We make surveying instruments and sell them through dealers to land and site surveyors.
We need a total station that the surveyor aims by hand. It measures horizontal angle, vertical angle and laser distance.

1. We expect to sell 3,000 a year at a middle price. Cost matters, but not at the expense of accuracy.
2. Angles are accurate to 2 seconds of arc. Both axes turn without end, and the telescope turns right over.
3. Distances reach 1,000 m on plain surfaces without a prism. The laser is class 3R at most.
4. The telescope magnifies at least 25 times and focuses from 2 m to infinity.
5. Each axis turns freely by hand, locks anywhere, and can then be set finely by at least 1.5 degrees each way. A 5 N knock on the eyepiece must not shift a locked axis.
6. It stands on tripods with the 5/8 inch, 11 threads per inch screw, and can be levelled on a head that is 4 degrees out in any direction. The instrument lifts off its levelling base and goes back the same way round.
7. It weighs no more than 6 kg with battery and fits 220 x 220 x 380 mm, handle and knobs included. It is carried by its handle, with jerks of three times its weight.
8. It runs 8 hours on one charge. The battery is changed in the field without tools.
9. It works outdoors from -20 to 50 °C, in sun and rain, to IP65.
10. Keys and display can be used from either side, whichever way the telescope points.
11. We have a machine shop, a paint line, and an assembly room with collimators. Regular suppliers cover castings, forgings, mouldings, extrusions, sheet metal, turned and ground parts, rubber, springs, optics, electronics and cable looms.

The designer's answer:

**What 2 seconds and 5 newtons ask for**

1. *Load cases.* Two seconds of arc is 9.7 µrad, or 0.34 µm at a radius of 35 mm. Play and eccentricity therefore decide most pieces, not strength. A 5 N knock on the eyepiece, at most 81.5 mm from the axes, gives 0.41 N m. Lifting 6 kg at three times its weight gives 177 N.

**A telescope that turns over in a low instrument**

2. *Two standards.* The telescope hangs between two standards of one yoke, on bearings 69 mm apart. A single standard would leave perhaps 30 mm between bearings, and the same play would tilt the sight line more than twice as far.

3. *Internal focusing.* An f 100 objective and a moving negative lens act as f 225. With an f 7.5 eyepiece that gives 30 times. A plain f 225 telescope with the same erecting prism would be about 230 mm long and swing 115 mm. The deck lies 83 mm under the axis and the grip 102 mm over it, so the instrument would grow by 45 mm to about 383 mm, past the limit. The focus ring's M38 x 1.5 thread moves the lens 10.6 mm, which covers 1.5 m to infinity.

4. *One objective for eye and laser.* A second objective above the first, in a like cell 56.5 mm across, would reach at least 85 mm from the axis and hit the deck. Instead, a knife-edge prism behind the objective splits the pupil: the upper half sends, the lower half receives. A shutter folds the beam through a fibre of fixed length for each distance, and that phase is subtracted.

**Axes that do not rock**

5. *Azimuth bearing.* A plain journal with 5 µm of play over the 54 mm between the rows would rock by 19 seconds. I use two rows of 4 mm balls. The upper 14 lie on a 45 degree cone, preloaded by the roughly 33 N that turns. The lower 18 are graded to 3 µm of interference between ground cylinders. Sleeve and spindle are the same case-hardening steel, so temperature hardly changes that fit. The nut stands 0.2 mm clear, and carries the base only when the instrument is lifted.

6. *Elevation bearings.* Two 6805 bearings carry hollow stub axles. One is located by a spacer, the other sprung with 98 N, which removes play and allows for expansion.

7. *Angle reading.* Each axis has a 79 mm absolute glass disc. With one head, 10 µm of eccentricity would read as about a minute of arc. Two opposed heads cancel it.

**Locking without moving the aim**

8. *Clamp.* A screw pressed on the axis from the yoke would push it aside. Here a cam in the clamp ring's own arm compresses a spring by 1.6 mm at 45 N/mm, so 72 N closes inside the ring. Its relieved bore wedges on two lands 144 degrees apart, which holds 0.83 N m at a friction of 0.15, and 0.55 at 0.1.

9. *Fine setting.* The arm stands between a 0.5 mm pitch screw and a spring plunger, 54 mm from the axis. One turn moves the axis 0.53 degrees, and 2 mm each way gives 2.1 degrees. At its weakest the plunger presses 11.7 N (1.3 N/mm x 9 mm), or 0.63 N m. That beats the knock, and the axis drag of about 0.1 N m, an estimate.

**Standing level on any tripod**

10. *Foot screws.* Three M8 x 0.75 screws stand at 57 mm radius and travel 4 mm each way. In the worst direction they correct 8 / (57 x √3), or 4.6 degrees. Each ends in a hard ball on two rollers, which has no side play but can spread as the base tilts.

11. *Quick release.* Three feet and one lug enter the tribrach, so the instrument fits one way only. A lock ring turned by a lever wedges on the feet's cones and draws them down. It floats by 0.25 mm, to share its load among all three.

12. *Levels.* A circular vial (8 minutes per 2 mm) leads to a plate vial (30 seconds per 2 mm), and that to a two-axis compensator with 3 minutes of range.

**Power where it turns**

13. *No wire across azimuth.* Battery, main board and both panels ride on the yoke. A four-way slip ring feeds the telescope; a loom would wind up. The pack holds four 18650 cells in two layers, 6.8 Ah. One layer of 3.4 Ah would last 9.0 h when fresh, but only 4.3 h when aged to 80 % and giving 60 % of that at -20 °C. Compensator and slip ring lead leave no room behind the pocket, so the outer layer stands in the door, which rises 18.5 mm out of the cover.

14. *Small motors.* Two 8 mm steppers turn the laser's shutter and the receiver's grey filter. Each 2 g wheel has about 2.4 x 10⁻⁷ kg m², so 0.2 mN m brings it to 1,800 degrees/s in 0.04 s, without a gear.

**Keeping rain out**

15. Covers and panels stand on hard 1 mm feet, which squeeze 1.5 mm foam by a third however tight the screws are. Light EPDM lips seal both axes. Harder ones would drag. The azimuth lip presses outward, so it doesn't lift the bearing off its preload. The battery lies behind a gasketed door with two finger latches.

**Making**

- Die-cast A380, then machined: base plate, tribrach, base housing, yoke, telescope body, handle core. At 3,000 a year tools pay, and milling these hollow shapes from solid would not.
- Moulded ASA, for sun: covers, door, handle shell, panels, telescope caps, knobs.
- Turned: optical mounts, screws, hubs, axles. The azimuth sleeve and spindle are also hardened and ground.
- Gravity-cast brass: clamp rings.
- Laser-cut: lock ring, spring plate, retainers, rangefinder chassis.
- Die-cut foam gaskets; the slim panel gasket is laser-cut. Lips and key mats are compression moulded.
- Bought: balls, bearings, discs, read heads, glass, diodes, steppers, compensator, vials, battery, displays.

**Assembly and service**

1. Build the clamp rings, then the azimuth axis; screw its spindle under the yoke.
2. Fit the azimuth tangent screw, and close the base housing.
3. Build the telescope with its ranging decks, align reticle and diodes on the collimator, and close only the lower cap.
4. Hold it between the standards; fit axles and bearings through them.
5. Fit elevation disc, compensator bracket, clamp, panels, tangent screw and slip ring. Plug in the slip ring, and close the upper cap.
6. Fit compensator, main board, looms, covers, handle and battery.
7. Build the tribrach, and lock the instrument in.

For service, six screws free each side cover, and two thumb screws the handle.

**Check against the brief**

- Volume and price: processes suit 3,000 a year; not costed, which must be done before tools are ordered.
- 2 seconds: to be tested. Endless turning: met in azimuth, and in elevation as drawn; at its outer stop the eyepiece clears the deck film by only 0.7 mm, from which the tolerances have still to be taken.
- 1,000 m and class 3R: to be tested.
- Magnification and focus: met, 30 times (25 asked) and 1.5 m (2 asked).
- Turning freely by hand: to be tested. Locking anywhere: met, by friction on a round drum. Fine setting: met, 2.1 degrees each way from the middle of the screw's travel, for 1.5. Knock: to be tested. On paper the plunger holds 0.63 N m, and the clamp 0.55 at a friction of 0.1, against 0.41; oil on the drum could use up that margin, and would then call for a stronger clamp spring.
- Tripod and levelling: met, 4.6 degrees for 4. Return the same way round: met, by the lug.
- Mass: not shown. The design figure of 5.5 kg is only 8 % under the 6 kg, so the pieces' masses must be added up. Size: met, 195 x 187 x 342 mm with knobs and foot screws fully out, within 220 x 220 x 380.
- Lifting jerks: to be tested. The 177 N adds only 7 MPa to the tightening of the handle screws' two 4 mm necks, whose brass yields above 120.
- 8 hours: met in mild weather, not yet shown in the frost. A fresh pack in mild weather gives 7.4 V x 6.8 Ah / 2.8 W = 18.0 h, and one aged to 80 % at -20 °C still 18.0 x 0.8 x 0.6 = 8.6 h. The 60 % in the frost is what the pack is ordered to, and is to be tested along with the 2.8 W, for the margin there is small; if either falls short, the pack needs larger cells. Tool-free change: met.
- IP65 and temperature: to be tested. The doubtful spots are the light azimuth lip, and the seal along each panel's top, which has only 2 mm of the yoke's rim to lie on. Should they leak, the lip must press harder and that rim be widened.
- Use from either side: met, with two full panels.

design.py (build123d, millimetres) builds the pieces and their assembly, and ends with product, the parts list, where each made piece names the folder of its shop programs. Part 1 of 5:

FILE: design.py
"""Total station a telescope with a rangefinder on two hand-aimed axes, each with a clamp and a tangent screw.

The objective looks toward -x. The near standard (-y) holds the elevation encoder and the main board,
the far one (+y) the clamp, the slip ring, the compensator and the battery.
"""
from functools import cache
from math import asin, atan2, cos, degrees, radians, sin, sqrt, tan
from typing import NamedTuple

from build123d import *


PLAY = 0.05  # running fits, off the shaft
PRESS = 0.04  # press fits, on the shaft
FOAM, FOAM_T = 1, 1.5  # gaskets, squeezed and as cut: soft closed-cell EPDM, 30 kPa as fitted
WAVE_ROOM, WASHER_T = 0.7, 0.5  # the room of a small wave washer, and the thickness of small washers
CORD, CORD_GROOVE, CORD_DEPTH = 1, 1.3, 0.85  # O-rings: squeezed 15 %, in a groove filled to 71 %
WALL = 2.2  # mouldings
INSIDE_R = WALL / 2  # where two of their walls meet
CAST_WALL = 3.8
FACE_STOCK = 0.5  # on the machined faces of castings
THIRDS = (0, 120, 240)
CORNERS = ((1, 1), (-1, 1), (-1, -1), (1, -1))
PITCH = {2: 0.4, 2.5: 0.45, 3: 0.5, 4: 0.7, 5: 0.8}

# Tribrach
TRIBRACH_TURN = -22
FOOT_R, FOOT_D, FOOT_PITCH, FOOT_TRAVEL = 57, 8, 0.75, 4
PLATE_TOP, PLATE_BOSS_Z, FOOT_COLLAR_D, FOOT_NECK_D = 11, 13, 13, 10
NECK_PLAY = 0.6  # round a foot screw's neck in the spring plate, and twice that outward
FOOT_SEAT, FOOT_SEAT_Z, ROLLER_D, ROLLER_L, FOOT_BALL_D = (16, 14), 2, 5, 10, 8
SPRING_PLATE_T, SPRING_ROOT, SPRING_BEND, SPRING_DROOP, SPRING_PRELOAD = 1.5, 20, 6, 1.5, 1  # the last two in degrees
TRIPOD_D, TRIPOD_PITCH = 15.875, 2.309  # tripod screw 5/8"-11
TRIPOD_NUT_D, TRIPOD_DRUM_D, TRIPOD_NUT_TOP = 24, 37, 35.5
FOOT_KNOB_D, FOOT_KNOB_Z, FOOT_KNOB_TOP, FOOT_KNOB_SEAT = 36, 16, 26, 8.5
FOOT_NUT_D, FOOT_NUT_TOP, FOOT_SCREW_TOP = 12, 62, 50
TRIBRACH_R, TRIBRACH_Z, TRIBRACH_TOP, LOBE_R, LOBE_FLANK, LOBE_BLEND = 49.5, 37, 56, 10, 58, 3
VIAL_TURN, VIAL_D, VIAL_Z, VIAL_SEAT_Z = -21, 14, 48, 47.2
VIAL_SLOT_Z, VIAL_SLOT, VIAL_SCREW_R, VIAL_SCREW_TURN = 40, 3, 4.5, 40
NOTCH_TURN, NOTCH_R = -61, 7.5
SEAT_Z, SEAT_D, SEAT_PLAY, SEAT_FLOOR, SEAT_LAND = 49, 82, 0.08, 4.5, 14
LUG_D, LUG_TURN, LUG_SLOT = 5, 30, (2, 5.03)
STUD_R, STUD_D, STUD_NECK, STUD_TURNS = 33, 10, 6, (60, 180, 300)  # three feet at 120 degrees, after ISO 12858-3
LOCK_T, LOCK_SWING, LOCK_RESERVE, LOCK_SCREW_R, LOCK_BORE, LOCK_LEVER = 2, 22, 16, 30, 36, 60
STUD_GRIP, LOCK_TAPER, LOCK_FLOAT = 3.8, 4, 0.25  # the radius at which a keyhole wedges on a foot, its flank's angle, and the ring's side play
LOCK_Z, LOCK_LAND = SEAT_Z - SEAT_FLOOR - LOCK_T, (25, 40)  # the ring lies against a machined land between these radii

# Base and azimuth bearing
BASE_RIM_R, BASE_R, BASE_NECK_R, BASE_TOP = 61, 53, 47, 78.5
COLLAR_R, COLLAR_TOP, LIP_PRESS = 51.5, 84, 0.3
SLEEVE_Z, SLEEVE_FOOT_D, SLEEVE_SCREW_R, SLEEVE_NECK_D = 53.5, 50, 21.5, 33
SPINDLE_D, SPINDLE_FLANGE_D, SPINDLE_SCREW_R, SPINDLE_SEAT_Z, SPINDLE_SPIGOT = 20, 48, 20, 129, 16
NUT_TOP, NUT_H, NUT_D, NUT_THREAD, NUT_GAP, RACE_Z = 65, 5.5, 32, 16, 0.2, 123
BALL_D, BALLS, BALL_RISE, CAGE_T = 4, 14, 2.8, 2.5  # the upper row; its balls stand so far out of the sleeve's end
GUIDE_BALLS, GUIDE_D, BALL_GRIP = 18, 19.2, 0.003  # the lower row, its journal, and the interference to which its balls are graded
PLUMMET_D, PLUMMET_Z, PLUMMET_L, PLUMMET_WINDOW_D = 8, 55, 26, 18
PLUMMET_SCREW_Z, PLUMMET_SEAT_Z, SPINDLE_NOSE_D = 57.2, 78, 14.4

# Encoders
DISC_D, DISC_BORE, DISC_T = 79, 40, 2
HEAD_R, HEAD_SCREW, HEAD_W, SENSOR_H, HEAD_H, HEAD_GAP = (31, 46), (43, 7.8), 21, 6, 13, 1
HUB_FLANGE_D = 50
AZ_DISC_Z = SPINDLE_SEAT_Z - SENSOR_H - HEAD_GAP - DISC_T

# Clamps and tangent screws, the same on both axes
ARM, DRUM_D, RING_T, ARM_W = 54, 36, 7, 9
AZ_RING_Z, EL_RING_Y = 98, 47
TANGENT_D, TANGENT_PITCH, TANGENT_TRAVEL = 8, 0.5, 2
BUSH_SEAT, BUSH_THREAD, BUSH_END, NOSE_END = 47, 14, 71, 50  # from the arm's middle
KNOB_SEAT_D, TANGENT_KNOB_D, TANGENT_KNOB_END, CLAMP_KNOB_D, CLAMP_KNOB_END = 7, 25, 83, 21, 97
ROD_D, TONGUE_T, CLIP_Z, NOSE_SEAL_Z = 4, 1.6, 10, 40
CAM_D, CAM_OPEN, CAM_SHUT, CAM_SWING, CAM_Z, CAM_SLOT, STOP_PIN_D = 5, 0.9, 2.4, 90, (-4.2, 8), (2, 3.5), 1.5  # open, shut: its two flats, from the axis
CLAMP_PIN_D, CLAMP_PIN_L, CLAMP_PLAY, RELIEF_D, RELIEF_OFF = 5.2, 12, 0.03, 35.2, 1.5
CLAMP_SPIGOT, CLAMP_WINDOW, CLAMP_WINDOW_R = (3.4, 1.5), (27.5, 42, -3.3, 3.3), 1.5  # the spring stands on the pins' spigots, in a window of the arm
CLAMP_SPRING_L = ARM - CAM_SHUT - DRUM_D / 2 - 2 * CLAMP_PIN_L
PLUG_D, PLUG_END, PLUNGER_D, PLUNGER_SPRING, PLUNGER_STROKE = 12, 34, 8, (9, 31), 2.3

# Yoke
AXIS_Z, ELEVATION = 218, 3
YOKE_Z, DECK_Z, YOKE_TOP, YOKE_Y = 79.5, 135, 271, 64
STANDARD_X, STANDARD_TOP_X, STANDARD_KNEE = 33.5, 26, 195
GAP_Y, GAP_DRAFT, SHOULDER_Z, SHOULDER_Y = 31.2, 0.85, 263, 41
BULGE_R, BULGE_DRAFT, BULGE_BLEND, NOSE_Y = 45.3, 5, 5, 48
CEILING_Z, OPENING_R, OPENING_H, ROOM_END = 132, 54.5, 3.5, 26.5
BUTTON_Y, BUTTON_Z, BUTTON_X, BUTTON_D, BUTTON_BOSS_D = -60, 129, -37, 14, 17.5
SOCKET, SOCKET_W, SOCKET_DROP = (-58, -38), 11, 6
BEARING_D, BEARING_BORE, BEARING_W, BEARING_Y = 37, 25, 7, 31  # 6805
RETAINER_T, RETAINER_SCREW_R, WAVE_T = 3, 21.7, 2
TRACK_D, TRACK_Y = 54, 33.1  # the axle seals' tracks
AXLE_SEAT_Y, AXLE_END, AXLE_SCREW_R, AXLE_SCREW_Y, AXLE_SPIGOT, AXLE_BORE = 28, 48, 8.5, 43, 12, 8
HUB_Y, HUB_END, SLIP_SCREW_R = 43.4, 55, 15
EL_SENSOR_Y = HUB_END - DISC_T - HEAD_GAP - SENSOR_H
BRUSH_Y, BRUSH_SCREW = 58, (12, 251)
TILT_Y, TILT_T, TILT_LUG, TILT_BOSS_D, TILT_NECK = 40, 1.5, 3.2, 7, (2, 5)
TILT_SCREW, TILT_FOOT, TILT_SETTING = (19, 150), (21, 137), (16, 184)  # the screws of the compensator, of its bracket's feet and of that bracket's tail
PLATE_VIAL_X, PLATE_VIAL_SCREW, PLATE_VIAL_T = 40, 24, 2
BOARD_T, MAIN_Y, MAIN_SCREWS = 1.6, 62, ((17, 166), (23, 103))
THUMB_Y, THUMB_BOSS_D, THUMB_BOSS_H = 58.5, 9, 5
DECK_FILM, DECK_FILM_T = (44, 44), 0.25

# Side covers; a screw row is x, z, the depth of the head's seat and the screw's length
COVER_Y, COVER_FACE, COVER_SLOPE = YOKE_Y + FOAM, 85, 3.4
STOP_D, COVER_BOSS_D = 4.4, 7
NEAR_CROWN = ((79, YOKE_TOP), (85.3, 215), (83, YOKE_Z))
FAR_CROWN = ((79, YOKE_TOP), (84, 225), (84, YOKE_Z))
NEAR_SCREWS = ((21, 263, 76, 16), (26.5, 174.5, 70, 10), (27, 87, 76, 16))
FAR_SCREWS = ((21, 263, 76, 16), (26.5, 200, 70, 10), (27, 87, 76, 16))
CORNER_CORES = [(s * x, z) for x, z in ((22.4, 267.2), (29.5, 83.3)) for s in (1, -1)]  # pins that lighten the corner bosses
EAR_Y, EAR_BLEND, SCOOP, SCOOP_R = 72.5, 2, (-41, -93.5, BUTTON_Z), 24
GROOVE_R, GROOVE_DEPTH, GROOVE_FLARE = 12, 1, 14  # leads a finger from the scoop to the measuring button
GRILLE_Z, GRILLE_D, GRILLE_SLOTS, GRILLE_PITCH = 98, 17.5, 8, 2.25
LABEL_Z, LABEL, LABEL_T = 117.5, (28, 9.5), 0.5
SPEAKER_D, SPEAKER_Y = 20, 79.5
LATCH_Z, LATCH_W = 159.5, 19
BATTERY, BATTERY_Z, BATTERY_Y, BATTERY_KEY, BATTERY_EDGE = (38, 70.5, 39), LATCH_Z, 60.5, (4, 2.5, 11), 1.5
CONTACTS, CONTACT_Z = (12, 6, 6), BATTERY_Z - 29
DOOR, DOOR_Y, DOOR_FOAM, DOOR_FOAM_T, PAD_T, GRIP = (45, 77.5), 75, 1.4, 2, 1.2, (20, 97)
LATCH_X, LATCH_T, BARB, CATCH_Y, LATCH_FLOOR, LATCH_MOUTH = 28.9, 1.2, 0.75, 69.3, 66.8, 14

# Handle
HANDLE_TOP, HANDLE_TOP_X, HANDLE_TOP_Y, HANDLE_KNEE = 338, 8, 68, 303
SHELL_GATE = (6, 1.6)
CORE_TOP, GRIP_Z, GRIP_BLEND, WINDOW_Z = 332, 320, 2, (279, 315.5)
LEG_FLARE = (285, 24)  # the height and the radius at which a leg sweeps in to the standard's shoulder

# Panels: u to the right, v up the slope, n out of the face
PANEL_AT, PANEL_LEAN, PANEL = (79.5, 107), 25, (130, 76)
BEZEL_T, PANEL_T, BEZEL_SEAT = 8.5, 15, -3.6
PANEL_SCREW_U, PANEL_SCREW_V = (-61, 12.5, 61), 34.3
PANEL_SCREWS = [(u, s * PANEL_SCREW_V) for u in PANEL_SCREW_U for s in (-1, 1)]
KEY, KEY_RISE, KEY_U, KEY_PITCH = (7.6, 6.4), 2.5, 18.5, (11.8, 11.1)
KEYS = [(KEY_U + KEY_PITCH[0] * i, KEY_PITCH[1] * (j - 2.5)) for j in range(6) for i in range(4)]
SOFT_KEY, SOFT_KEY_PITCH = (12, 5), 15.2
SOFT_KEYS = [(-47.5 + SOFT_KEY_PITCH * i, -29.7) for i in range(4)]
SCREEN, SCREEN_DEPTH = (-57, 5.5, -14.5, 28.5), 3
KEY_BOARD_N, SWITCH_H, PILOT_D = -7.5, 1.6, 1.6
FIELD_SCREWS = [(KEY_U + KEY_PITCH[0] * i, KEY_PITCH[1] * j) for i in (0.5, 2.5) for j in (-2, 2)]  # those between the keys
KEY_BOARD_SCREWS = FIELD_SCREWS + [(u + SOFT_KEY_PITCH / 2, -21) for u, _ in SOFT_KEYS[::2]]
NOSE_SCREW_ROWS = ((18, -15), (24, 29))
NOSE_SCREWS = [(s * u, v) for u, v in NOSE_SCREW_ROWS for s in (-1, 1)]

# Telescope, from the crossing of the axes
SCOPE_FRONT, SCOPE_REAR, SCOPE_Y, SCOPE_Z, SCOPE_EDGE = -62, 38, 28.5, 29.5, 3.5
SCOPE_MID, SCOPE_HALF = (SCOPE_FRONT + SCOPE_REAR) / 2, (SCOPE_REAR - SCOPE_FRONT) / 2
CAP_H, CAP_SCREW, CAP_SEAT = 32, (46.3, 24.8), 5.5
SCOPE_RIM, CAP_LIP, CAP_FOOT_R, CAP_LAND, CAP_GASKET_W = 2.5, 1, 2.6, 4.5, 3  # foot and land: how far they reach inward from a screw
CELL_D, CELL_FRONT, CELL_SEAT_D, LENS_D, LENS_X, APERTURE = 56.5, -66, 51, 47, (-60, -52), 45
FINE, TUBE_PITCH = 0.75, 1  # pitches of the optical threads
TUBE_THREAD, TUBE_D, TUBE_BORE, TUBE_FRONT, TUBE_END, JOURNAL_D = 30, 28, 23, -11, 60, 42
FOCUS_D, FOCUS_PITCH, FOCUS_TRAVEL, FOCUS_PIN_X, FOCUS_RING_D = 38, 1.5, 5.3, 48.4, 50
SLIDE_X, RETICLE_X, EYEPIECE_X, EYEPIECE_END, DIOPTRE = (11, 50.2), 63.5, 71, 81, 0.5
OBJECTIVE_SAG, FOCUS_LENS_D, FOCUS_LENS_T, FOCUS_LENS_SAG, FOCUS_SEAT_X, FOCUS_SPACER_T = 5, 18, 3.5, 1.4, 18, 2
PRISM, PRISM_STEM_D, PRISM_VANE, MIRROR_D, MIRROR_T = (10, 11), 7, (6, 0.5), 26, 3
PRISM_X, MOTOR_X, SHIELD_Z, SHIELD_T, SPACER_H = -43, -32, 24, 2, 4
MOUNT, MOUNT_SCREW_Y, MOUNT_SHIFT, FERRULE_Y, WHEEL_D, WHEEL_Z = (10, 34, 8), 13, 0.75, 7, 31, 21
WHEEL_EAR, WHEEL_STOP_D, WHEEL_STOP_Y = (3, 18.5), 2, 17.2  # the ear's width and reach, and the pins that it meets
RANGER_SCREWS = [(x, y) for x in (-20, 22) for y in (-19.5, 19.5)]
SIGHT_X = -6


# ---------------------------------------------------------------- sketches and features used throughout
def level(z):
    return Plane.XY.offset(z)


def beside(y):
    """The plane of (x, z) at y."""
    return Plane.XZ.offset(-y)


def across(x):
    """The plane of (y, z) at x."""
    return Plane.YZ.offset(x)


def polar(r, angle):
    return r * cos(radians(angle)), r * sin(radians(angle))


def slope(length, angle):
    return length * tan(radians(angle))


def mirrored(half):
    return [*half, *((-u, *rest) for u, *rest in reversed(half) if u)]


def path(corners):
    """Lines (a, b) and arcs (a, middle, b) round corners (u, v), (u, v, radius) or (u, v, -chamfer)."""
    points, eased = [Vector(*c[:2]) for c in corners], []
    for k, (p, corner) in enumerate(zip(points, corners)):
        size = corner[2] if len(corner) > 2 else 0
        a, b = (points[k - 1] - p).normalized(), (points[(k + 1) % len(points)] - p).normalized()
        half = radians(a.get_angle(b)) / 2
        if size > 0:
            eased.append((p + a * (size / tan(half)), p + (a + b).normalized() * (size / sin(half) - size), p + b * (size / tan(half))))
        else:
            eased.append((p - a * size, p - b * size))
    runs = [run for here, then in zip(eased, eased[1:] + eased[:1]) for run in (here, (here[-1], then[0]))]
    return [run for run in runs if (run[-1] - run[0]).length > 1e-6]


def outline(corners, plane=Plane.XY):
    edges = [Edge.make_line(*run) if len(run) == 2 else Edge.make_three_point_arc(*run) for run in path(corners)]
    return plane * Face(Wire(edges))


def frame(u0, u1, v0, v1, r, plane=Plane.XY, inset=0):
    u0, u1, v0, v1 = u0 + inset, u1 - inset, v0 + inset, v1 - inset
    return outline([(u, v, r and max(r - inset, 0.3)) for u, v in ((u0, v0), (u1, v0), (u1, v1), (u0, v1))], plane)


def oblong(size, r, plane=Plane.XY, inset=0, at=(0, 0)):
    return frame(at[0] - size[0] / 2, at[0] + size[0] / 2, at[1] - size[1] / 2, at[1] + size[1] / 2, r, plane, inset)


def section(profile):
    """The half section (r, z) of a round piece."""
    return outline(profile, Plane.XZ)


def ring(bore, d, z0, z1):
    return section([(bore / 2, z0), (d / 2, z0), (d / 2, z1), (bore / 2, z1)])


def gland(r, z, depth=CORD_DEPTH):
    """The corners of an O-ring's groove at z, in a journal that runs in a bore of radius r."""
    ends = (z - CORD_GROOVE / 2, z + CORD_GROOVE / 2)
    return [(r - PLAY, ends[0]), (r - depth, ends[0]), (r - depth, ends[1]), (r - PLAY, ends[1])]


def tapered(first, last):
    """The drafted solid between two like outlines; its flanks are true planes and cones wherever they can be."""
    flanks = []
    for a, b in zip(first.edges(), last.edges()):
        normal = first.normal_at()
        if a.geom_type == GeomType.LINE and ((a @ 1 - a @ 0).normalized() - (b @ 1 - b @ 0).normalized()).length < 1e-9:
            flanks.append(Face(Wire.make_polygon([a @ 0, a @ 1, b @ 1, b @ 0])))
        elif a.geom_type == GeomType.CIRCLE and (b.arc_center - a.arc_center).cross(normal).length < 1e-7 and (a % 0 - b % 0).length < 1e-9:
            flanks.append(Face.revolve(Edge.make_line(a @ 0, b @ 0), degrees(a.length / a.radius), Axis(a.arc_center, (a @ 0 - a.arc_center).cross(a % 0))))
        else:
            flanks.append(Face.make_surface_from_curves(a, b))
    return Solid(Shell([first, last, *flanks]))


def rounded(solid, way, r=INSIDE_R):
    """A pocket or boss, rounded all round its end that lies along way."""
    return solid.fillet(r, max(solid.faces(), key=lambda face: face.center().dot(Vector(way))).edges())


def post(at, way, d, length, draft=1.0):
    """A boss or cored hole, d across at its tip, that widens along way."""
    plane = Plane(at, z_dir=way)
    return Solid.make_cone(d / 2, d / 2 + slope(length, draft), length, plane) if draft else Solid.make_cylinder(d / 2, length, plane)


def block(x0, x1, y0, y1, z0, z1):
    return Solid.make_box(abs(x1 - x0), abs(y1 - y0), abs(z1 - z0), Plane((min(x0, x1), min(y0, y1), min(z0, z1))))


class Drilled(NamedTuple):
    """A machined hole. With a pitch it is tapped to depth and drilled to core. head: counterbore (d, depth); sink: countersink."""
    at: tuple
    way: tuple
    d: float
    depth: float
    pitch: float = 0
    core: float = 0
    head: tuple = ()
    sink: float = 0
    reamed: bool = False


def tapped(at, way, d, depth, through=False, pitch=0, **more):
    pitch = pitch or PITCH[d]
    return Drilled(at, way, d, depth, pitch, 0 if through else round(depth + 2 * pitch, 1), **more)


def drill(holes):
    cutters = []
    for h in holes:
        r = h.d / 2
        mouth = [(h.head[0] / 2, 0), (h.head[0] / 2, h.head[1]), (r, h.head[1])] if h.head else [(h.sink / 2, 0), (r, h.sink / 2 - r)] if h.sink else [(r, 0)]
        core = [(r - h.pitch / 2, h.depth), (r - h.pitch / 2, h.core)] if h.core else []
        profile = [(0, -0.5), (mouth[0][0], -0.5), *mouth[not h.sink:], (r, h.depth), *core, (0, h.core or h.depth)]
        cutters.append(Plane(h.at, z_dir=h.way) * Solid.revolve(section(profile), 360, Axis.Z))
    add(cutters, mode=Mode.SUBTRACT)


def flutes(d, z0, z1, count, size):
    """Finger grooves round a knob that is d across at z0."""
    return [Solid.make_cone(size / 2, size / 2 + slope(z1 - z0, 2), z1 - z0, Plane((*polar(d / 2 + size / 6, 360 * (k + 0.5) / count), z0))) for k in range(count)]


UP, DOWN, LEFT, RIGHT, FAR, NEAR = (0, 0, 1), (0, 0, -1), (-1, 0, 0), (1, 0, 0), (0, 1, 0), (0, -1, 0)

# Where the groups stand
TRIBRACH = Rot(0, 0, TRIBRACH_TURN)
LOCK_OPEN = TRIBRACH * Rot(0, 0, LOCK_SWING)
FEET = [TRIBRACH * Rot(0, 0, a) * Pos(FOOT_R, 0, 0) for a in THIRDS]
SCOPE = Pos(0, 0, AXIS_Z) * Rot(0, ELEVATION, 0)
SIGHT = SCOPE * Rot(0, 90, 0)
AXLES = [SCOPE * Rot(90, 0, 0), SCOPE * Rot(-90, 0, 0)]
SEATS = [Pos(0, 0, AXIS_Z) * Rot(90, 0, 0), Pos(0, 0, AXIS_Z) * Rot(-90, 0, 0)]
DECKS = [SCOPE, SCOPE * Rot(180, 0, 0)]
CAPS = [deck * Pos(SCOPE_MID, 0, SCOPE_Z) for deck in DECKS]
PANELS = [Rot(0, 0, a) * Plane((-PANEL_AT[0], 0, PANEL_AT[1]), x_dir=NEAR, z_dir=(-cos(radians(PANEL_LEAN)), 0, sin(radians(PANEL_LEAN)))).location for a in (0, 180)]
RINGS = [Pos(0, 0, AZ_RING_Z), Plane((0, EL_RING_Y, AXIS_Z), x_dir=DOWN, z_dir=FAR).location]
TANGENTS = [Plane((ARM, 0, AZ_RING_Z), x_dir=LEFT, z_dir=FAR).location, Plane((0, EL_RING_Y, AXIS_Z - ARM), x_dir=UP, z_dir=RIGHT).location]
HEADS = [*(Pos(0, 0, SPINDLE_SEAT_Z) * Rot(180, 0, a) for a in (0, 180)), *(SEATS[0] * Pos(0, 0, EL_SENSOR_Y) * Rot(0, 0, a) for a in (90, 270))]
DOOR_AT = Pos(0, DOOR_Y + DOOR_FOAM, BATTERY_Z) * Rot(-90, 0, 0)


def spot(place, *at):
    return tuple(round(v, 3) for v in (place * Pos(*at)).position)


def heading(place, *way):
    return tuple(round(v, 5) for v in (place * Pos(*way)).position - place.position)


# ---------------------------------------------------------------- tribrach
def plate_outline(z, inset):
    corners = [c for a in THIRDS for c in ((*polar(80 - 1.4 * inset, a), 17 - inset), (*polar(58 - 1.05 * inset, a + 60), 70 - inset))]
    return outline(corners, level(z))


BASE_PLATE_HOLES = [tapped((0, 0, PLATE_BOSS_Z), DOWN, TRIPOD_NUT_D, PLATE_BOSS_Z, True, 1), *(Drilled((*polar(FOOT_R, a), FOOT_SEAT_Z), DOWN, 3, FOOT_SEAT_Z) for a in THIRDS)]
FOOT_SEAT_R = (FOOT_SEAT[0] - ROLLER_L) / 2


def foot_seats(z0, inset0, z1, inset1):
    seat = tapered(*(oblong(FOOT_SEAT, FOOT_SEAT_R, level(z), inset, (FOOT_R, 0)) for z, inset in ((z0, inset0), (z1, inset1))))
    return [Rot(0, 0, a) * seat for a in THIRDS]


@cache
def base_plate_casting():
    with BuildPart() as hollow:
        add(tapered(plate_outline(0, 3.5), plate_outline(PLATE_TOP - 3.5, 4)))
        add(post((0, 0, 0), UP, 32, PLATE_TOP, 3), mode=Mode.SUBTRACT)
        for start, half in ((14, 1.5), (FOOT_R - FOOT_SEAT[0] / 2 - 2.3, FOOT_SEAT[1] / 2 + 2.3)):  # ribs, and the bosses of the seats
            rib = tapered(frame(start, 90, -half, half, 1), frame(start, 90, -half, half, 1, level(PLATE_TOP), -0.6))
            add([Rot(0, 0, a) * rib for a in THIRDS], mode=Mode.SUBTRACT)
    with BuildPart() as plate:
        add(tapered(plate_outline(0, 0), plate_outline(PLATE_TOP, 0.4)))
        fillet(plate.edges().group_by(Axis.Z)[-1], 1.5)
        add(hollow.part, mode=Mode.SUBTRACT)
        add(post((0, 0, PLATE_BOSS_Z), DOWN, TRIPOD_DRUM_D - 1, 3, 5))
        add(post((0, 0, PLATE_BOSS_Z), DOWN, 21, PLATE_BOSS_Z, 3), mode=Mode.SUBTRACT)
        add(foot_seats(FOOT_SEAT_Z + FACE_STOCK, 0.8, PLATE_TOP, 0.3), mode=Mode.SUBTRACT)
    return plate.part


def make_base_plate():
    """In each drained seat two hard rollers are bedded in epoxy: a radial V, in which the foot's ball has no side play but can spread as the tribrach tilts."""
    with BuildPart() as plate:
        add(base_plate_casting())
        add(foot_seats(FOOT_SEAT_Z, 0, PLATE_TOP, 0), mode=Mode.SUBTRACT)
        drill(BASE_PLATE_HOLES)
    return plate.part


def spring_plate_blank():
    corners = [c for a in THIRDS for c in ((*polar(FOOT_R + 27, a), 10), (*polar(30, a + 60), 40))]
    with BuildSketch() as blank:
        add(outline(corners))
        Circle(TRIPOD_NUT_D / 2 + 0.2, mode=Mode.SUBTRACT)
        with PolarLocations(FOOT_R + NECK_PLAY / 2, 3):
            SlotCenterToCenter(NECK_PLAY, FOOT_NECK_D + 2 * NECK_PLAY, mode=Mode.SUBTRACT)
    return blank.sketch.face()


def under_arms(z):
    """All that lies under the spring plate's face at z."""
    side = outline([(-90, -5), (90, -5), (90, z - slope(90 - SPRING_ROOT, SPRING_DROOP)), (SPRING_ROOT, z, SPRING_BEND + z), (-90, z)], beside(-90))
    first, second, third = (Rot(0, 0, a) * Solid.extrude(side, (0, 180, 0)) for a in THIRDS)
    return first & second & third


def make_spring_plate():
    """Its arms are bent down, and hold each ball foot in its seat with about 70 N; in their radial slots the feet lean and spread over the whole tilt"""
    with BuildPart() as plate:
        extrude(spring_plate_blank(), 4, both=True)
        add(under_arms(SPRING_PLATE_T), mode=Mode.INTERSECT)
        add(under_arms(0), mode=Mode.SUBTRACT)
    return plate.part


TRIPOD_NUT_Z = PLATE_BOSS_Z + SPRING_PLATE_T
TRIPOD_NUT = [(TRIPOD_D / 2, 1), (TRIPOD_NUT_D / 2, 1, -0.7), (TRIPOD_NUT_D / 2, TRIPOD_NUT_Z - 2), (11.2, TRIPOD_NUT_Z - 2), (11.2, TRIPOD_NUT_Z), (TRIPOD_DRUM_D / 2, TRIPOD_NUT_Z, -0.3),
              (TRIPOD_DRUM_D / 2, TRIPOD_NUT_TOP, -1), (14.5, TRIPOD_NUT_TOP, -0.5), (14.5, 18), (TRIPOD_D / 2, 18)]
TRIPOD_NUT_FLATS = (34, TRIPOD_NUT_TOP - 6)


def make_tripod_nut():
    with BuildPart() as nut:
        revolve(section(TRIPOD_NUT), Axis.Z)
        add([block(-20, 20, s * TRIPOD_NUT_FLATS[0] / 2, s * 20, TRIPOD_NUT_FLATS[1], TRIPOD_NUT_TOP) for s in (1, -1)], mode=Mode.SUBTRACT)
    return nut.part


ROLLER_Y, ROLLER_Z = (FOOT_SEAT[1] - ROLLER_D) / 2, FOOT_SEAT_Z + ROLLER_D / 2
FOOT_BALL_Z = round(ROLLER_Z + sqrt((FOOT_BALL_D + ROLLER_D) ** 2 / 4 - ROLLER_Y ** 2), 2)
FOOT_END, FOOT_COLLAR_TOP = FOOT_BALL_Z - 1, round(PLATE_BOSS_Z - slope(FOOT_R + FOOT_COLLAR_D / 2 - SPRING_ROOT, SPRING_DROOP), 2)
FOOT_SOCKET = ((FOOT_BALL_D - PRESS) / 2, FOOT_BALL_Z + FOOT_BALL_D / 2)
FOOT_SCREW = [(0, FOOT_SOCKET[1]), FOOT_SOCKET, (FOOT_SOCKET[0], FOOT_END, -0.3), (FOOT_COLLAR_D / 2, FOOT_END, -1), (FOOT_COLLAR_D / 2, FOOT_COLLAR_TOP, -0.3), (FOOT_NECK_D / 2, FOOT_COLLAR_TOP),
              (FOOT_NECK_D / 2, FOOT_KNOB_Z), (FOOT_KNOB_SEAT / 2 + PRESS, FOOT_KNOB_Z), (FOOT_KNOB_SEAT / 2 + PRESS, FOOT_KNOB_TOP - 0.3, -0.35), (3.4, FOOT_KNOB_TOP - 0.3), (3.4, FOOT_KNOB_TOP + 1.3),
              (FOOT_D / 2, FOOT_KNOB_TOP + 1.3), (FOOT_D / 2, FOOT_SCREW_TOP, -0.5), (0, FOOT_SCREW_TOP)]
FOOT_SCREW_HOLE = tapped((0, 0, FOOT_SCREW_TOP), DOWN, 4, 7)


def make_foot_screw():
    """Stands on a hard ball that is pressed into its end"""
    with BuildPart() as screw:
        revolve(section(FOOT_SCREW), Axis.Z)
        drill([FOOT_SCREW_HOLE])
    return screw.part


def waisted(d, z0, z1):
    """A moulded bore for a knurled shaft, drafted both ways from its middle."""
    mouth = d / 2 + slope(abs(z1 - z0) / 2, 0.55)
    return [(mouth, z0), (d / 2, (z0 + z1) / 2), (mouth, z1)]


def make_foot_knob():
    r, z, top = FOOT_KNOB_D / 2, FOOT_KNOB_Z, FOOT_KNOB_TOP
    profile = [*waisted(FOOT_KNOB_SEAT, top, z), (6.5, z), (6.7, top - WALL, 0.8), (10, top - WALL), (12, top + 0.2), (r - 3.3, top + 0.2, 0.8), (r - 3, z), (r, z), (r - 0.25, top + 2.4, 1.2),
               (12.5, top + 2.4, 2), (11, top + 4.5), (8.9, top + 4.5), (8.8, top)]
    with BuildPart() as knob:
        revolve(section(profile), Axis.Z)
        add(flutes(FOOT_KNOB_D, z, top + 4, 30, 2.4), mode=Mode.SUBTRACT)
    return knob.part


FOOT_NUT_Z, FOOT_NUT_THREAD = FOOT_KNOB_TOP + FOOT_TRAVEL, FOOT_SCREW_TOP - FOOT_TRAVEL
FOOT_NUT = [(FOOT_D / 2, FOOT_NUT_Z), (8.5, FOOT_NUT_Z, -0.5), (8.5, TRIBRACH_Z), ((FOOT_NUT_D + PRESS) / 2, TRIBRACH_Z), ((FOOT_NUT_D + PRESS) / 2, FOOT_NUT_TOP, -0.4),
            (4.75, FOOT_NUT_TOP), (4.75, FOOT_NUT_THREAD), (FOOT_D / 2, FOOT_NUT_THREAD)]


def make_foot_nut():
    with BuildPart() as nut:
        revolve(section(FOOT_NUT), Axis.Z)
    return nut.part


def lobe_outline(z, inset, first=0):
    """A lobe of the tribrach; the first one widens to carry the vial."""
    r, flank = LOBE_R - inset, LOBE_FLANK
    turns = [(0, flank, first / 2), (first, first / 2, first - flank)] if first else [(0, flank, -flank)]
    tips = [Vector(*polar(FOOT_R, a)) + Vector(*polar(r / cos(radians(n0 - n1) / 2), (n0 + n1) / 2)) for a, n0, n1 in turns]
    roots = [Vector(*polar(FOOT_R, a)) + Vector(*polar(r, a + s * flank)) + Vector(*polar(26, a + s * (flank + 90))) for a, s in ((0, 1), (first, -1))]
    return outline([tuple(roots[0])[:2], *((tip.X, tip.Y, r) for tip in tips), tuple(roots[1])[:2]], level(z))


LEVER_NOTCH = (LOCK_LEVER - LOCK_RESERVE - 7, LOCK_LEVER + LOCK_SWING + 7)
VIAL_AT = Rot(0, 0, VIAL_TURN) * Pos(FOOT_R, 0, 0)
VIAL_SCREWS = [polar(VIAL_SCREW_R, VIAL_SCREW_TURN + a) for a in THIRDS]  # clear of the foot knob, for a hex key from below
TRIBRACH_HOLES = [*(Drilled((*polar(FOOT_R, a), TRIBRACH_Z), UP, FOOT_NUT_D, TRIBRACH_TOP - TRIBRACH_Z, reamed=True) for a in THIRDS),
                  *(Drilled((*polar(STUD_R, a), LOCK_Z + LOCK_T), UP, STUD_D + 0.2, SEAT_FLOOR) for a in STUD_TURNS),
                  *(tapped((*polar(LOCK_SCREW_R, a), LOCK_Z + LOCK_T), UP, 3, SEAT_FLOOR, True) for a in THIRDS),
                  *(Drilled(spot(VIAL_AT, *at, VIAL_SLOT_Z + VIAL_SLOT), UP, 2.4, VIAL_SEAT_Z - VIAL_SLOT_Z - VIAL_SLOT) for at in VIAL_SCREWS)]


def tribrach_drum():
    return post((0, 0, TRIBRACH_Z), UP, 2 * TRIBRACH_R, TRIBRACH_TOP - TRIBRACH_Z, -1.5)


def skirt_notches():
    """The arch in the skirt, and the way of the lock lever."""
    first, last = LEVER_NOTCH
    arch = post((*polar(42, NOTCH_TURN), TRIBRACH_Z - 0.7), (*polar(1, NOTCH_TURN), 0), 2 * NOTCH_R, 10, 0)
    way = tapered(*(outline([polar(r, a) for r, a in ((42, first - more), (58, first - more), (58, last + more), (42, last + more))], level(z))
                    for z, more in ((TRIBRACH_Z, 0.6), (SEAT_Z - SEAT_FLOOR + FACE_STOCK, 0))))
    return [arch, way]


@cache
def tribrach_casting():
    z, top, under = TRIBRACH_Z, TRIBRACH_TOP, SEAT_Z - SEAT_FLOOR
    draft, land, collar = slope(top - z, 1.5), SEAT_D / 2 - SEAT_LAND, LOCK_BORE / 2 - LOCK_FLOAT
    relief = under + FACE_STOCK
    lock_land = [(r + s * t * FACE_STOCK, under - t * FACE_STOCK) for r, s in zip(LOCK_LAND, (1, -1)) for t in (-s, s)]
    with BuildPart() as body:
        add(tribrach_drum())
        add([Rot(0, 0, a) * tapered(lobe_outline(z, 0, first), lobe_outline(top, draft, first)) for a, first in zip(THIRDS, (VIAL_TURN, 0, 0))])
        fillet(body.edges().filter_by(GeomType.PARABOLA), LOBE_BLEND)
        # seat, centre hole and the hollow for the lock ring
        revolve(section([(0, top), (SEAT_D / 2 - 0.3, top), (SEAT_D / 2 - 0.7, SEAT_Z + FACE_STOCK), (land - 1, SEAT_Z + FACE_STOCK), (land - 2, SEAT_Z - FACE_STOCK), (13.5, SEAT_Z - FACE_STOCK), (14, under - 4),
                         (collar - 0.2, under - 4), (collar, relief), *lock_land, (43.6, relief, 0.6), (43.9, top - 3.2, 0.8), (46.2, top - 3.2, 0.8), (46.7, z), (0, z)]), Axis.Z, mode=Mode.SUBTRACT)
        pockets = [(48.6, a + turn) for a in THIRDS for turn in (12.5, -12.5 if a else VIAL_TURN / 2)] + [(60.5, VIAL_TURN / 2), (48.6, VIAL_TURN - 12.5)]
        add([post((*polar(r, a), top - 3.6), DOWN, 5, top - z, 2) for r, a in pockets], mode=Mode.SUBTRACT)
        add([post((*polar(FOOT_R, a), top), DOWN, FOOT_NUT_D - 2.2, top - z, 2.2) for a in THIRDS], mode=Mode.SUBTRACT)
        # the vial's seat, and the pocket under it
        add(post((*polar(FOOT_R, VIAL_TURN), VIAL_SEAT_Z), UP, VIAL_D + 0.1, top - VIAL_SEAT_Z, 3), mode=Mode.SUBTRACT)
        add(post((*polar(FOOT_R, VIAL_TURN), VIAL_SLOT_Z + VIAL_SLOT), DOWN, VIAL_D, VIAL_SLOT_Z + VIAL_SLOT - z, 4), mode=Mode.SUBTRACT)
        add(skirt_notches(), mode=Mode.SUBTRACT)
    return body.part


VIAL_SLOT_CUTTER = (17.5, -70, 25)  # how far from the vial and which way the slot's saw stands, and its diameter


def make_tribrach_body():
    """Seat, bore and the lock ring's land are machined; the base's lug fits the slot in the seat, one way round."""
    with BuildPart() as body:
        add(tribrach_casting())
        add(post((0, 0, SEAT_Z), UP, SEAT_D, TRIBRACH_TOP - SEAT_Z, 0), mode=Mode.SUBTRACT)
        revolve(ring(2 * LOCK_LAND[0] - 2, 2 * LOCK_LAND[1] + 2, LOCK_Z, LOCK_Z + LOCK_T), Axis.Z, mode=Mode.SUBTRACT)
        with BuildSketch(level(SEAT_Z)):
            with PolarLocations(STUD_R, 1, LUG_TURN):
                SlotCenterToCenter(*LUG_SLOT)
        extrude(amount=-SEAT_FLOOR, mode=Mode.SUBTRACT)
        drill(TRIBRACH_HOLES)
        add(post(spot(VIAL_AT, *polar(*VIAL_SLOT_CUTTER[:2]), VIAL_SLOT_Z), UP, VIAL_SLOT_CUTTER[2], VIAL_SLOT, 0), mode=Mode.SUBTRACT)
    return body.part


def keyhole():
    """Lets a foot's head through at one end; toward the other its outer flank closes in, wedges on the foot's cone and draws it down with about 30 N.
    The flank takes up 0.5 mm less and 0.6 mm more than the nominal stack, which scatters by 0.25. The inner flank stays clear, so that the floating ring shares the load among the three feet."""
    turns, inside = (-LOCK_SWING, 0, LOCK_RESERVE), STUD_R - STUD_GRIP - 2 * LOCK_FLOAT
    flank = lambda a: STUD_R + STUD_GRIP - slope(radians(a) * STUD_R, LOCK_TAPER)
    inner, outer = [polar(inside, a) for a in turns], [polar(flank(a), a) for a in turns]
    with BuildSketch() as hole:
        with BuildLine():
            ThreePointArc(inner)
            ThreePointArc(inner[-1], polar(STUD_R, LOCK_RESERVE + degrees(STUD_GRIP / STUD_R)), outer[-1])
            ThreePointArc(outer)
            Line(inner[0], outer[0])
        make_face()
        with Locations(polar(STUD_R, -LOCK_SWING)):
            Circle(STUD_D / 2 + 2 * LOCK_FLOAT)
    return hole.sketch


def make_lock_ring():
    holes = [Rot(0, 0, a) * keyhole() for a in STUD_TURNS]
    with BuildPart() as lock:
        with BuildSketch():
            Circle(43)
            add(Rot(0, 0, LOCK_LEVER) * frame(35, 63, -4, 4, 1))
            Circle(LOCK_BORE / 2, mode=Mode.SUBTRACT)
            for a in THIRDS:
                SlotArc(Edge.make_circle(LOCK_SCREW_R, start_angle=a - LOCK_SWING, end_angle=a + LOCK_RESERVE), 5 + 2 * LOCK_FLOAT, mode=Mode.SUBTRACT)
            add(holes, mode=Mode.SUBTRACT)
        extrude(amount=LOCK_T)
    return lock.part


LOCK_SCREW = [(0, -11), (4.5, -11, -0.6), (4.5, -LOCK_T - WAVE_ROOM), (2.5, -LOCK_T - WAVE_ROOM), (2.5, 0), (1.15, 0), (1.15, 0.9), (1.5, 0.9), (1.5, SEAT_FLOOR - 0.5, -0.3), (0, SEAT_FLOOR - 0.5)]
DRIVER_SLOT = (1.5, 1.5)


def slotted(profile, slot=DRIVER_SLOT, end=min):
    """A turned piece with a driver's slot across its lower end, or with max its upper one."""
    (width, depth), z = slot, end(corner[1] for corner in profile)
    with BuildPart() as part:
        revolve(section(profile), Axis.Z)
        add(block(-30, 30, -width / 2, width / 2, z - depth, z + depth), mode=Mode.SUBTRACT)
    return part.part


def make_lock_screw():
    """Tight on its shoulder, along which the lock ring slides."""
    return slotted(LOCK_SCREW)


def make_lock_knob():
    with BuildPart() as knob:
        add(tapered(oblong((16, 7), 2.5), oblong((16, 7), 2.5, level(13), 0.3)))
        fillet(knob.edges().group_by(Axis.Z)[-1], 1.5)
        add(tapered(*(oblong((8, LOCK_T), 0, level(z), -play) for z, play in ((0, 0.14), (10.5, 0.03)))), mode=Mode.SUBTRACT)
    return knob.part


# ---------------------------------------------------------------- base and azimuth bearing
def base_profile(stock=0):
    """With stock: as cast, before seat, spigot, sleeve recess, rim and the seal's collar are turned."""
    top, z, floor, spigot = BASE_TOP + stock, SEAT_Z - stock, SEAT_Z + 4.5, (SEAT_D - SEAT_PLAY) / 2
    return [(7.4, z), (spigot + 0.6 * stock, z, -0.6), (spigot + 1.2 * stock, 57.5), (BASE_NECK_R, 57.5, 0.6), (BASE_NECK_R + 0.2, 60.3), (BASE_R - 0.3, 66, 1), (BASE_R, 73.5, 2),
            (BASE_RIM_R - 0.2, 74.7, 1.5), (BASE_RIM_R, top), (COLLAR_R + 1.2 * stock, top), (COLLAR_R + 0.8 * stock, COLLAR_TOP, -0.4), (49.7, COLLAR_TOP), (49.1, 67.5), (43.5, 61.5), (37.6, 61.5, 1.5),
            (37, floor, 1.5), (29, floor), (28.5, SLEEVE_Z + 2), (SLEEVE_FOOT_D / 2 - 0.8 * stock, SLEEVE_Z + 2), (SLEEVE_FOOT_D / 2 - 1.2 * stock, SLEEVE_Z + stock), (7, SLEEVE_Z + stock)]


BASE_HOLES = [*(tapped((*polar(STUD_R, a), SEAT_Z), UP, 5, 7.8) for a in STUD_TURNS), *(Drilled((*polar(SLEEVE_SCREW_R, a), SEAT_Z), UP, 4.5, SLEEVE_Z - SEAT_Z, sink=9.2) for a in THIRDS),
              Drilled((*polar(STUD_R, LUG_TURN), SEAT_Z), UP, LUG_D - 0.02, SLEEVE_Z - SEAT_Z, reamed=True)]


@cache
def base_casting(stock=FACE_STOCK):
    with BuildPart() as base:
        revolve(section(base_profile(stock)), Axis.Z)
        add([post((*polar(STUD_R + 0.5, a), 61), DOWN, 9.5, 9, 3) for a in STUD_TURNS])
    return base.part


def make_base_housing():
    with BuildPart() as base:
        add(base_casting(0))
        drill(BASE_HOLES)
    return base.part


STUD_Z = LOCK_Z - 5
STUD_CONE = [(r, LOCK_Z + STUD_GRIP - r) for r in (STUD_D / 2, STUD_NECK / 2)]
STUD = [(0, STUD_Z), (STUD_D / 2, STUD_Z, -1), *STUD_CONE, (STUD_NECK / 2, LOCK_Z + 2.45), (STUD_D / 2, LOCK_Z + 2.45), (STUD_D / 2, SEAT_Z),
        (1.9, SEAT_Z), (1.9, SEAT_Z + 1.3), (2.5, SEAT_Z + 1.3), (2.5, SEAT_Z + 6.5, -0.6), (0, SEAT_Z + 6.5)]


def make_locating_foot():
    """Its cone is hardened against the lock ring's edge"""
    return slotted(STUD)


LIP_TIP = (OPENING_R + LIP_PRESS, YOKE_Z + 1.2)
BASE_SEAL = [(COLLAR_R, BASE_TOP), (COLLAR_R + 0.9, BASE_TOP), (COLLAR_R + 1, COLLAR_TOP - 1.6, 0.2), (LIP_TIP[0] - 0.7, LIP_TIP[1] - 0.6), LIP_TIP, (COLLAR_R + 1, COLLAR_TOP), (COLLAR_R, COLLAR_TOP)]


def make_base_seal():
    """A thin greased lip that wipes the yoke's bore with about 2 N in all: it lifts nothing, and drags 0.03 N m"""
    with BuildPart() as seal:
        revolve(section(BASE_SEAL), Axis.Z)
    return seal.part


# The azimuth bearing is semi-kinematic. The upper row of balls lies between the sleeve's 45 degree cone, the spindle's journal and its flat track; the 33 N weight of all that turns
# is its preload, and centres the spindle. The lower row is purely radial: graded balls fill it, between two ground cylinders, and press with 13 N each, wherever the spindle stands along them.
# The journal does not touch the bore. The nut is tight on a shoulder, and only carries the base while the instrument is lifted.
SPINDLE_R, GUIDE_R = SPINDLE_D / 2 - PLAY, GUIDE_D / 2
BALL_R, GUIDE_RACE_R = SPINDLE_R + BALL_D / 2, GUIDE_R + BALL_D - BALL_GRIP
SLEEVE_LOW, SLEEVE_TOP = NUT_TOP + NUT_GAP, RACE_Z - BALL_RISE
GUIDE_TOP = SLEEVE_LOW + BALL_D + NUT_GAP
CONE = round(BALL_R + BALL_D / sqrt(2) + BALL_D / 2 - BALL_RISE - SPINDLE_D / 2, 2)
DRUM_R, DRUM_Z, AZ_HUB_Z, NECK_R = (DRUM_D - PLAY) / 2, AZ_RING_Z - RING_T / 2 - 0.1, AZ_RING_Z + RING_T / 2 + 0.1, (SLEEVE_NECK_D - PLAY) / 2
SLEEVE_RECESS, SLEEVE_FOOT_TOP = NUT_D / 2 + 2, GUIDE_TOP + 3
SLEEVE = [(SLEEVE_RECESS, SLEEVE_Z), ((SLEEVE_FOOT_D - PLAY) / 2, SLEEVE_Z, -0.5), ((SLEEVE_FOOT_D - PLAY) / 2, SLEEVE_FOOT_TOP, -1), (20.5, SLEEVE_FOOT_TOP, 1.2), (20.5, DRUM_Z, -0.4), (DRUM_R, DRUM_Z),
          (DRUM_R, AZ_HUB_Z, -0.3), (NECK_R, AZ_HUB_Z), (NECK_R, SLEEVE_TOP, -0.5), (SPINDLE_D / 2, SLEEVE_TOP, -CONE), (SPINDLE_D / 2, GUIDE_TOP),
          (GUIDE_RACE_R, GUIDE_TOP), (GUIDE_RACE_R, SLEEVE_LOW, -0.5), (SLEEVE_RECESS, SLEEVE_LOW)]
SLEEVE_HOLES = [tapped((*polar(SLEEVE_SCREW_R, a), SLEEVE_Z), UP, 4, 7) for a in THIRDS]
KEY_WAYS = [Drilled((*polar(SLEEVE_FOOT_D / 2, a), PLUMMET_SCREW_Z), (*polar(-1, a), 0), 3.5, SLEEVE_FOOT_D / 2 - SLEEVE_RECESS + 1) for a in STUD_TURNS]


def make_azimuth_sleeve():
    """Fixed: the cone and the race of the balls, the clamp's drum and the shoulder of the code disc's hub; a hex key reaches the plummet's screws through its foot"""
    with BuildPart() as sleeve:
        revolve(section(SLEEVE), Axis.Z)
        drill(SLEEVE_HOLES + KEY_WAYS)
    return sleeve.part


NUT_Z, SPINDLE_TOP, SPINDLE_BORE, PLUMMET_BORE = NUT_TOP - NUT_H, SPINDLE_SEAT_Z + 2, PLUMMET_D + 0.4, PLUMMET_D + 1.1
PIVOT_R, PIVOT_Z = PLUMMET_D / 2 + CORD_DEPTH, PLUMMET_SEAT_Z - CORD_GROOVE

SPINDLE = [(PLUMMET_BORE / 2, PLUMMET_Z), (SPINDLE_NOSE_D / 2, PLUMMET_Z, -0.3), (SPINDLE_NOSE_D / 2, NUT_Z - 0.5), (NUT_THREAD / 2, NUT_Z + 0.3), (NUT_THREAD / 2, NUT_TOP - 1.6), (7.3, NUT_TOP - 1.6), (7.3, NUT_TOP),
           (GUIDE_R, NUT_TOP, -0.4), (GUIDE_R, GUIDE_TOP + 1), (SPINDLE_R, GUIDE_TOP + 2), (SPINDLE_R, RACE_Z - 1.3), (9.5, RACE_Z - 1.3), (9.5, RACE_Z), (SPINDLE_FLANGE_D / 2, RACE_Z, -0.3),
           (SPINDLE_FLANGE_D / 2, SPINDLE_SEAT_Z, -0.3), ((SPINDLE_SPIGOT - PLAY) / 2, SPINDLE_SEAT_Z), ((SPINDLE_SPIGOT - PLAY) / 2, SPINDLE_TOP, -0.5), (SPINDLE_BORE / 2, SPINDLE_TOP),
           (SPINDLE_BORE / 2, PLUMMET_SEAT_Z), (PIVOT_R, PLUMMET_SEAT_Z), (PIVOT_R, PIVOT_Z), (PLUMMET_BORE / 2, PIVOT_Z)]
PLUMMET_SCREWS = [tapped((*polar(SPINDLE_NOSE_D / 2, TRIBRACH_TURN + a), PLUMMET_SCREW_Z), (*polar(-1, TRIBRACH_TURN + a), 0), 2, 2.8, True) for a in STUD_TURNS]
SPINDLE_SCREWS = [polar(SPINDLE_SCREW_R, a) for a in (45, 135, 225, 315)]
SPINDLE_HOLES = [tapped((*at, SPINDLE_SEAT_Z), DOWN, 3, SPINDLE_SEAT_Z - RACE_Z, True) for at in SPINDLE_SCREWS]
LEAD_W, LEAD_Z = 3, SPINDLE_SEAT_Z - 2.5


def make_azimuth_spindle():
    """Hollow for the laser plummet, whose plug passes the bore; the lead is then laid in the flange's groove. The plummet pivots in an O-ring,
    and three set screws tilt it by up to 25 mrad, until its dot stands still as the yoke turns"""
    with BuildPart() as spindle:
        revolve(section(SPINDLE), Axis.Z)
        drill(SPINDLE_HOLES + PLUMMET_SCREWS)
        add(block(-LEAD_W / 2, LEAD_W / 2, -SPINDLE_FLANGE_D, 0, LEAD_Z, SPINDLE_TOP), mode=Mode.SUBTRACT)
    return spindle.part


SPINDLE_NUT = [(NUT_THREAD / 2, NUT_Z), (NUT_D / 2, NUT_Z, -0.5), (NUT_D / 2, NUT_TOP, -0.3), (NUT_THREAD / 2, NUT_TOP)]
NUT_HOLES = [Drilled((s * 12.5, 0, NUT_Z), UP, 3, 3) for s in (1, -1)]


def make_spindle_nut():
    """Round, for a pin spanner; it also keeps the lower balls in"""
    with BuildPart() as nut:
        revolve(section(SPINDLE_NUT), Axis.Z)
        drill(NUT_HOLES)
    return nut.part


GUIDE_PLACES = [polar((GUIDE_R + GUIDE_RACE_R) / 2, 360 * k / GUIDE_BALLS) for k in range(GUIDE_BALLS)]
CAGE = [(SPINDLE_D / 2 + 0.3, 0), (16, 0), (16, CAGE_T, -0.3), (SPINDLE_D / 2 + 0.3, CAGE_T)]
BALL_PLACES = [polar(BALL_R, 360 * k / BALLS) for k in range(BALLS)]
CAGE_HOLES = [Drilled((*at, CAGE_T), DOWN, BALL_D + 0.1, CAGE_T) for at in BALL_PLACES]


def make_ball_cage():
    """Its pockets are open toward the spindle"""
    with BuildPart() as cage:
        revolve(section(CAGE), Axis.Z)
        drill(CAGE_HOLES)
    return cage.part


DISC_SEAT_R, AZ_HUB_R = (DISC_BORE - 2 * PLAY) / 2, 20.5
AZIMUTH_HUB = [(SLEEVE_NECK_D / 2, AZ_HUB_Z, -0.4), (AZ_HUB_R, AZ_HUB_Z, -0.3), (AZ_HUB_R, AZ_DISC_Z - 2.5), (HUB_FLANGE_D / 2 - 0.5, AZ_DISC_Z - 2.5, -0.3), (HUB_FLANGE_D / 2 - 0.5, AZ_DISC_Z), (DISC_SEAT_R, AZ_DISC_Z),
               (DISC_SEAT_R, AZ_DISC_Z + DISC_T, -0.3), (SLEEVE_NECK_D / 2, AZ_DISC_Z + DISC_T)]
AZIMUTH_HUB_HOLES = [tapped((*polar(AZ_HUB_R, a), AZ_HUB_Z + 9), (*polar(-1, a), 0), 3, 4.5, True) for a in THIRDS]


def make_azimuth_hub():
    """Stands on the sleeve's shoulder, and keeps the clamp ring on its drum; three set screws hold it and centre its code disc"""
    with BuildPart() as hub:
        revolve(section(AZIMUTH_HUB), Axis.Z)
        drill(AZIMUTH_HUB_HOLES)
    return hub.part


# ---------------------------------------------------------------- clamp and tangent screw
# A stop pin limits the cam to a quarter turn; shut, it rests past centre on a narrow flat, and holds 100 N mm. The unloaded cam rod only turns it, by a tongue,
# and the hollow tangent screw drags that rod with under 10 N mm. The clamped arm stands between screw and plunger, and the screw moves the axis 0.53 degrees a turn.
ARM_END = ARM + 4.5
CLAMP_RING_HOLES = [Drilled((ARM_END, 0, 0), LEFT, CLAMP_PIN_D, ARM_END - DRUM_D / 2 + 1, reamed=True), Drilled((ARM, ARM_W / 2, 0), NEAR, CAM_D, ARM_W, reamed=True)]
STOP_SLOT_W = 2
STOP_SLOT_X = round(ARM + CLAMP_PIN_D / 2 - STOP_PIN_D / sqrt(2), 2)  # the stop pin meets the slot's end at 45 degrees each way
ARM_PAD = ARM - 8  # the arm's flanks are milled from here on


@cache
def clamp_ring_casting(stock=1):
    half, draft = RING_T / 2 + stock, slope(RING_T, 2)
    arm = lambda z, inset: outline([(20, -7 + inset), (ARM_PAD - 2, -ARM_W / 2 - 1.2 + inset), (ARM_END + 1.2 - inset, -ARM_W / 2 - 1.2 + inset),
                                    (ARM_END + 1.2 - inset, ARM_W / 2 + 1.2 - inset), (ARM_PAD - 2, ARM_W / 2 + 1.2 - inset), (20, 7 - inset)], level(z))
    with BuildPart() as casting:
        add(tapered(arm(-half, 0), arm(half, draft)))
        add(post((0, 0, half), DOWN, 48, 2 * half, 2))
        add(post((0, 0, half), DOWN, DRUM_D - 2 * stock - 0.8, 2 * half, 3), mode=Mode.SUBTRACT)
    return casting.part


def make_clamp_ring():
    with BuildPart() as clamp:
        add(clamp_ring_casting())
        Box(3 * ARM, ARM, RING_T, mode=Mode.INTERSECT)
        Cylinder(DRUM_D / 2, RING_T, mode=Mode.SUBTRACT)
        with Locations((-RELIEF_OFF, 0)):
            Cylinder(RELIEF_D / 2, RING_T, mode=Mode.SUBTRACT)
        extrude(frame(ARM_PAD - 3, ARM_END + 5, ARM_W / 2, ARM_W / 2 + 6.2, 3), RING_T, both=True, mode=Mode.SUBTRACT)
        extrude(frame(ARM_PAD - 3, ARM_END + 5, -ARM_W / 2 - 6.2, -ARM_W / 2, 3), RING_T, both=True, mode=Mode.SUBTRACT)
        extrude(frame(ARM_END, ARM_END + 5, -ARM_W, ARM_W, 0), RING_T, both=True, mode=Mode.SUBTRACT)
        extrude(frame(STOP_SLOT_X, ARM_END + 5, -STOP_SLOT_W / 2, STOP_SLOT_W / 2, STOP_SLOT_W / 2), RING_T, both=True, mode=Mode.SUBTRACT)
        extrude(frame(*CLAMP_WINDOW, CLAMP_WINDOW_R), RING_T, both=True, mode=Mode.SUBTRACT)
        drill(CLAMP_RING_HOLES)
    return clamp.part


CAM_R, CAM_FLAT_L = (CAM_D - CLAMP_PLAY) / 2, CLAMP_PIN_D + 0.2
CLAMP_CAM = [(0, CAM_Z[0]), (CAM_R, CAM_Z[0], -0.4), (CAM_R, CAM_Z[1], -0.3), (0, CAM_Z[1])]
STOP_PIN_TURN = 180 + CAM_SWING / 2
CAM_HOLE = Drilled((*polar(CAM_R, STOP_PIN_TURN), 0), (*polar(-1, STOP_PIN_TURN), 0), STOP_PIN_D, CAM_R)


def make_clamp_cam():
    """As it stands shut, with its narrow flat toward the pins"""
    with BuildPart() as cam:
        revolve(section(CLAMP_CAM), Axis.Z)
        add([Rot(0, 0, a) * block(flat, CAM_D, -CAM_D, CAM_D, -CAM_FLAT_L / 2, CAM_FLAT_L / 2) for flat, a in ((CAM_SHUT, 0), (CAM_OPEN, CAM_SWING))], mode=Mode.SUBTRACT)
        add(block(-CAM_D, CAM_D, -CAM_SLOT[0] / 2, CAM_SLOT[0] / 2, CAM_Z[1] - CAM_SLOT[1], CAM_Z[1]), mode=Mode.SUBTRACT)
        drill([CAM_HOLE])
    return cam.part
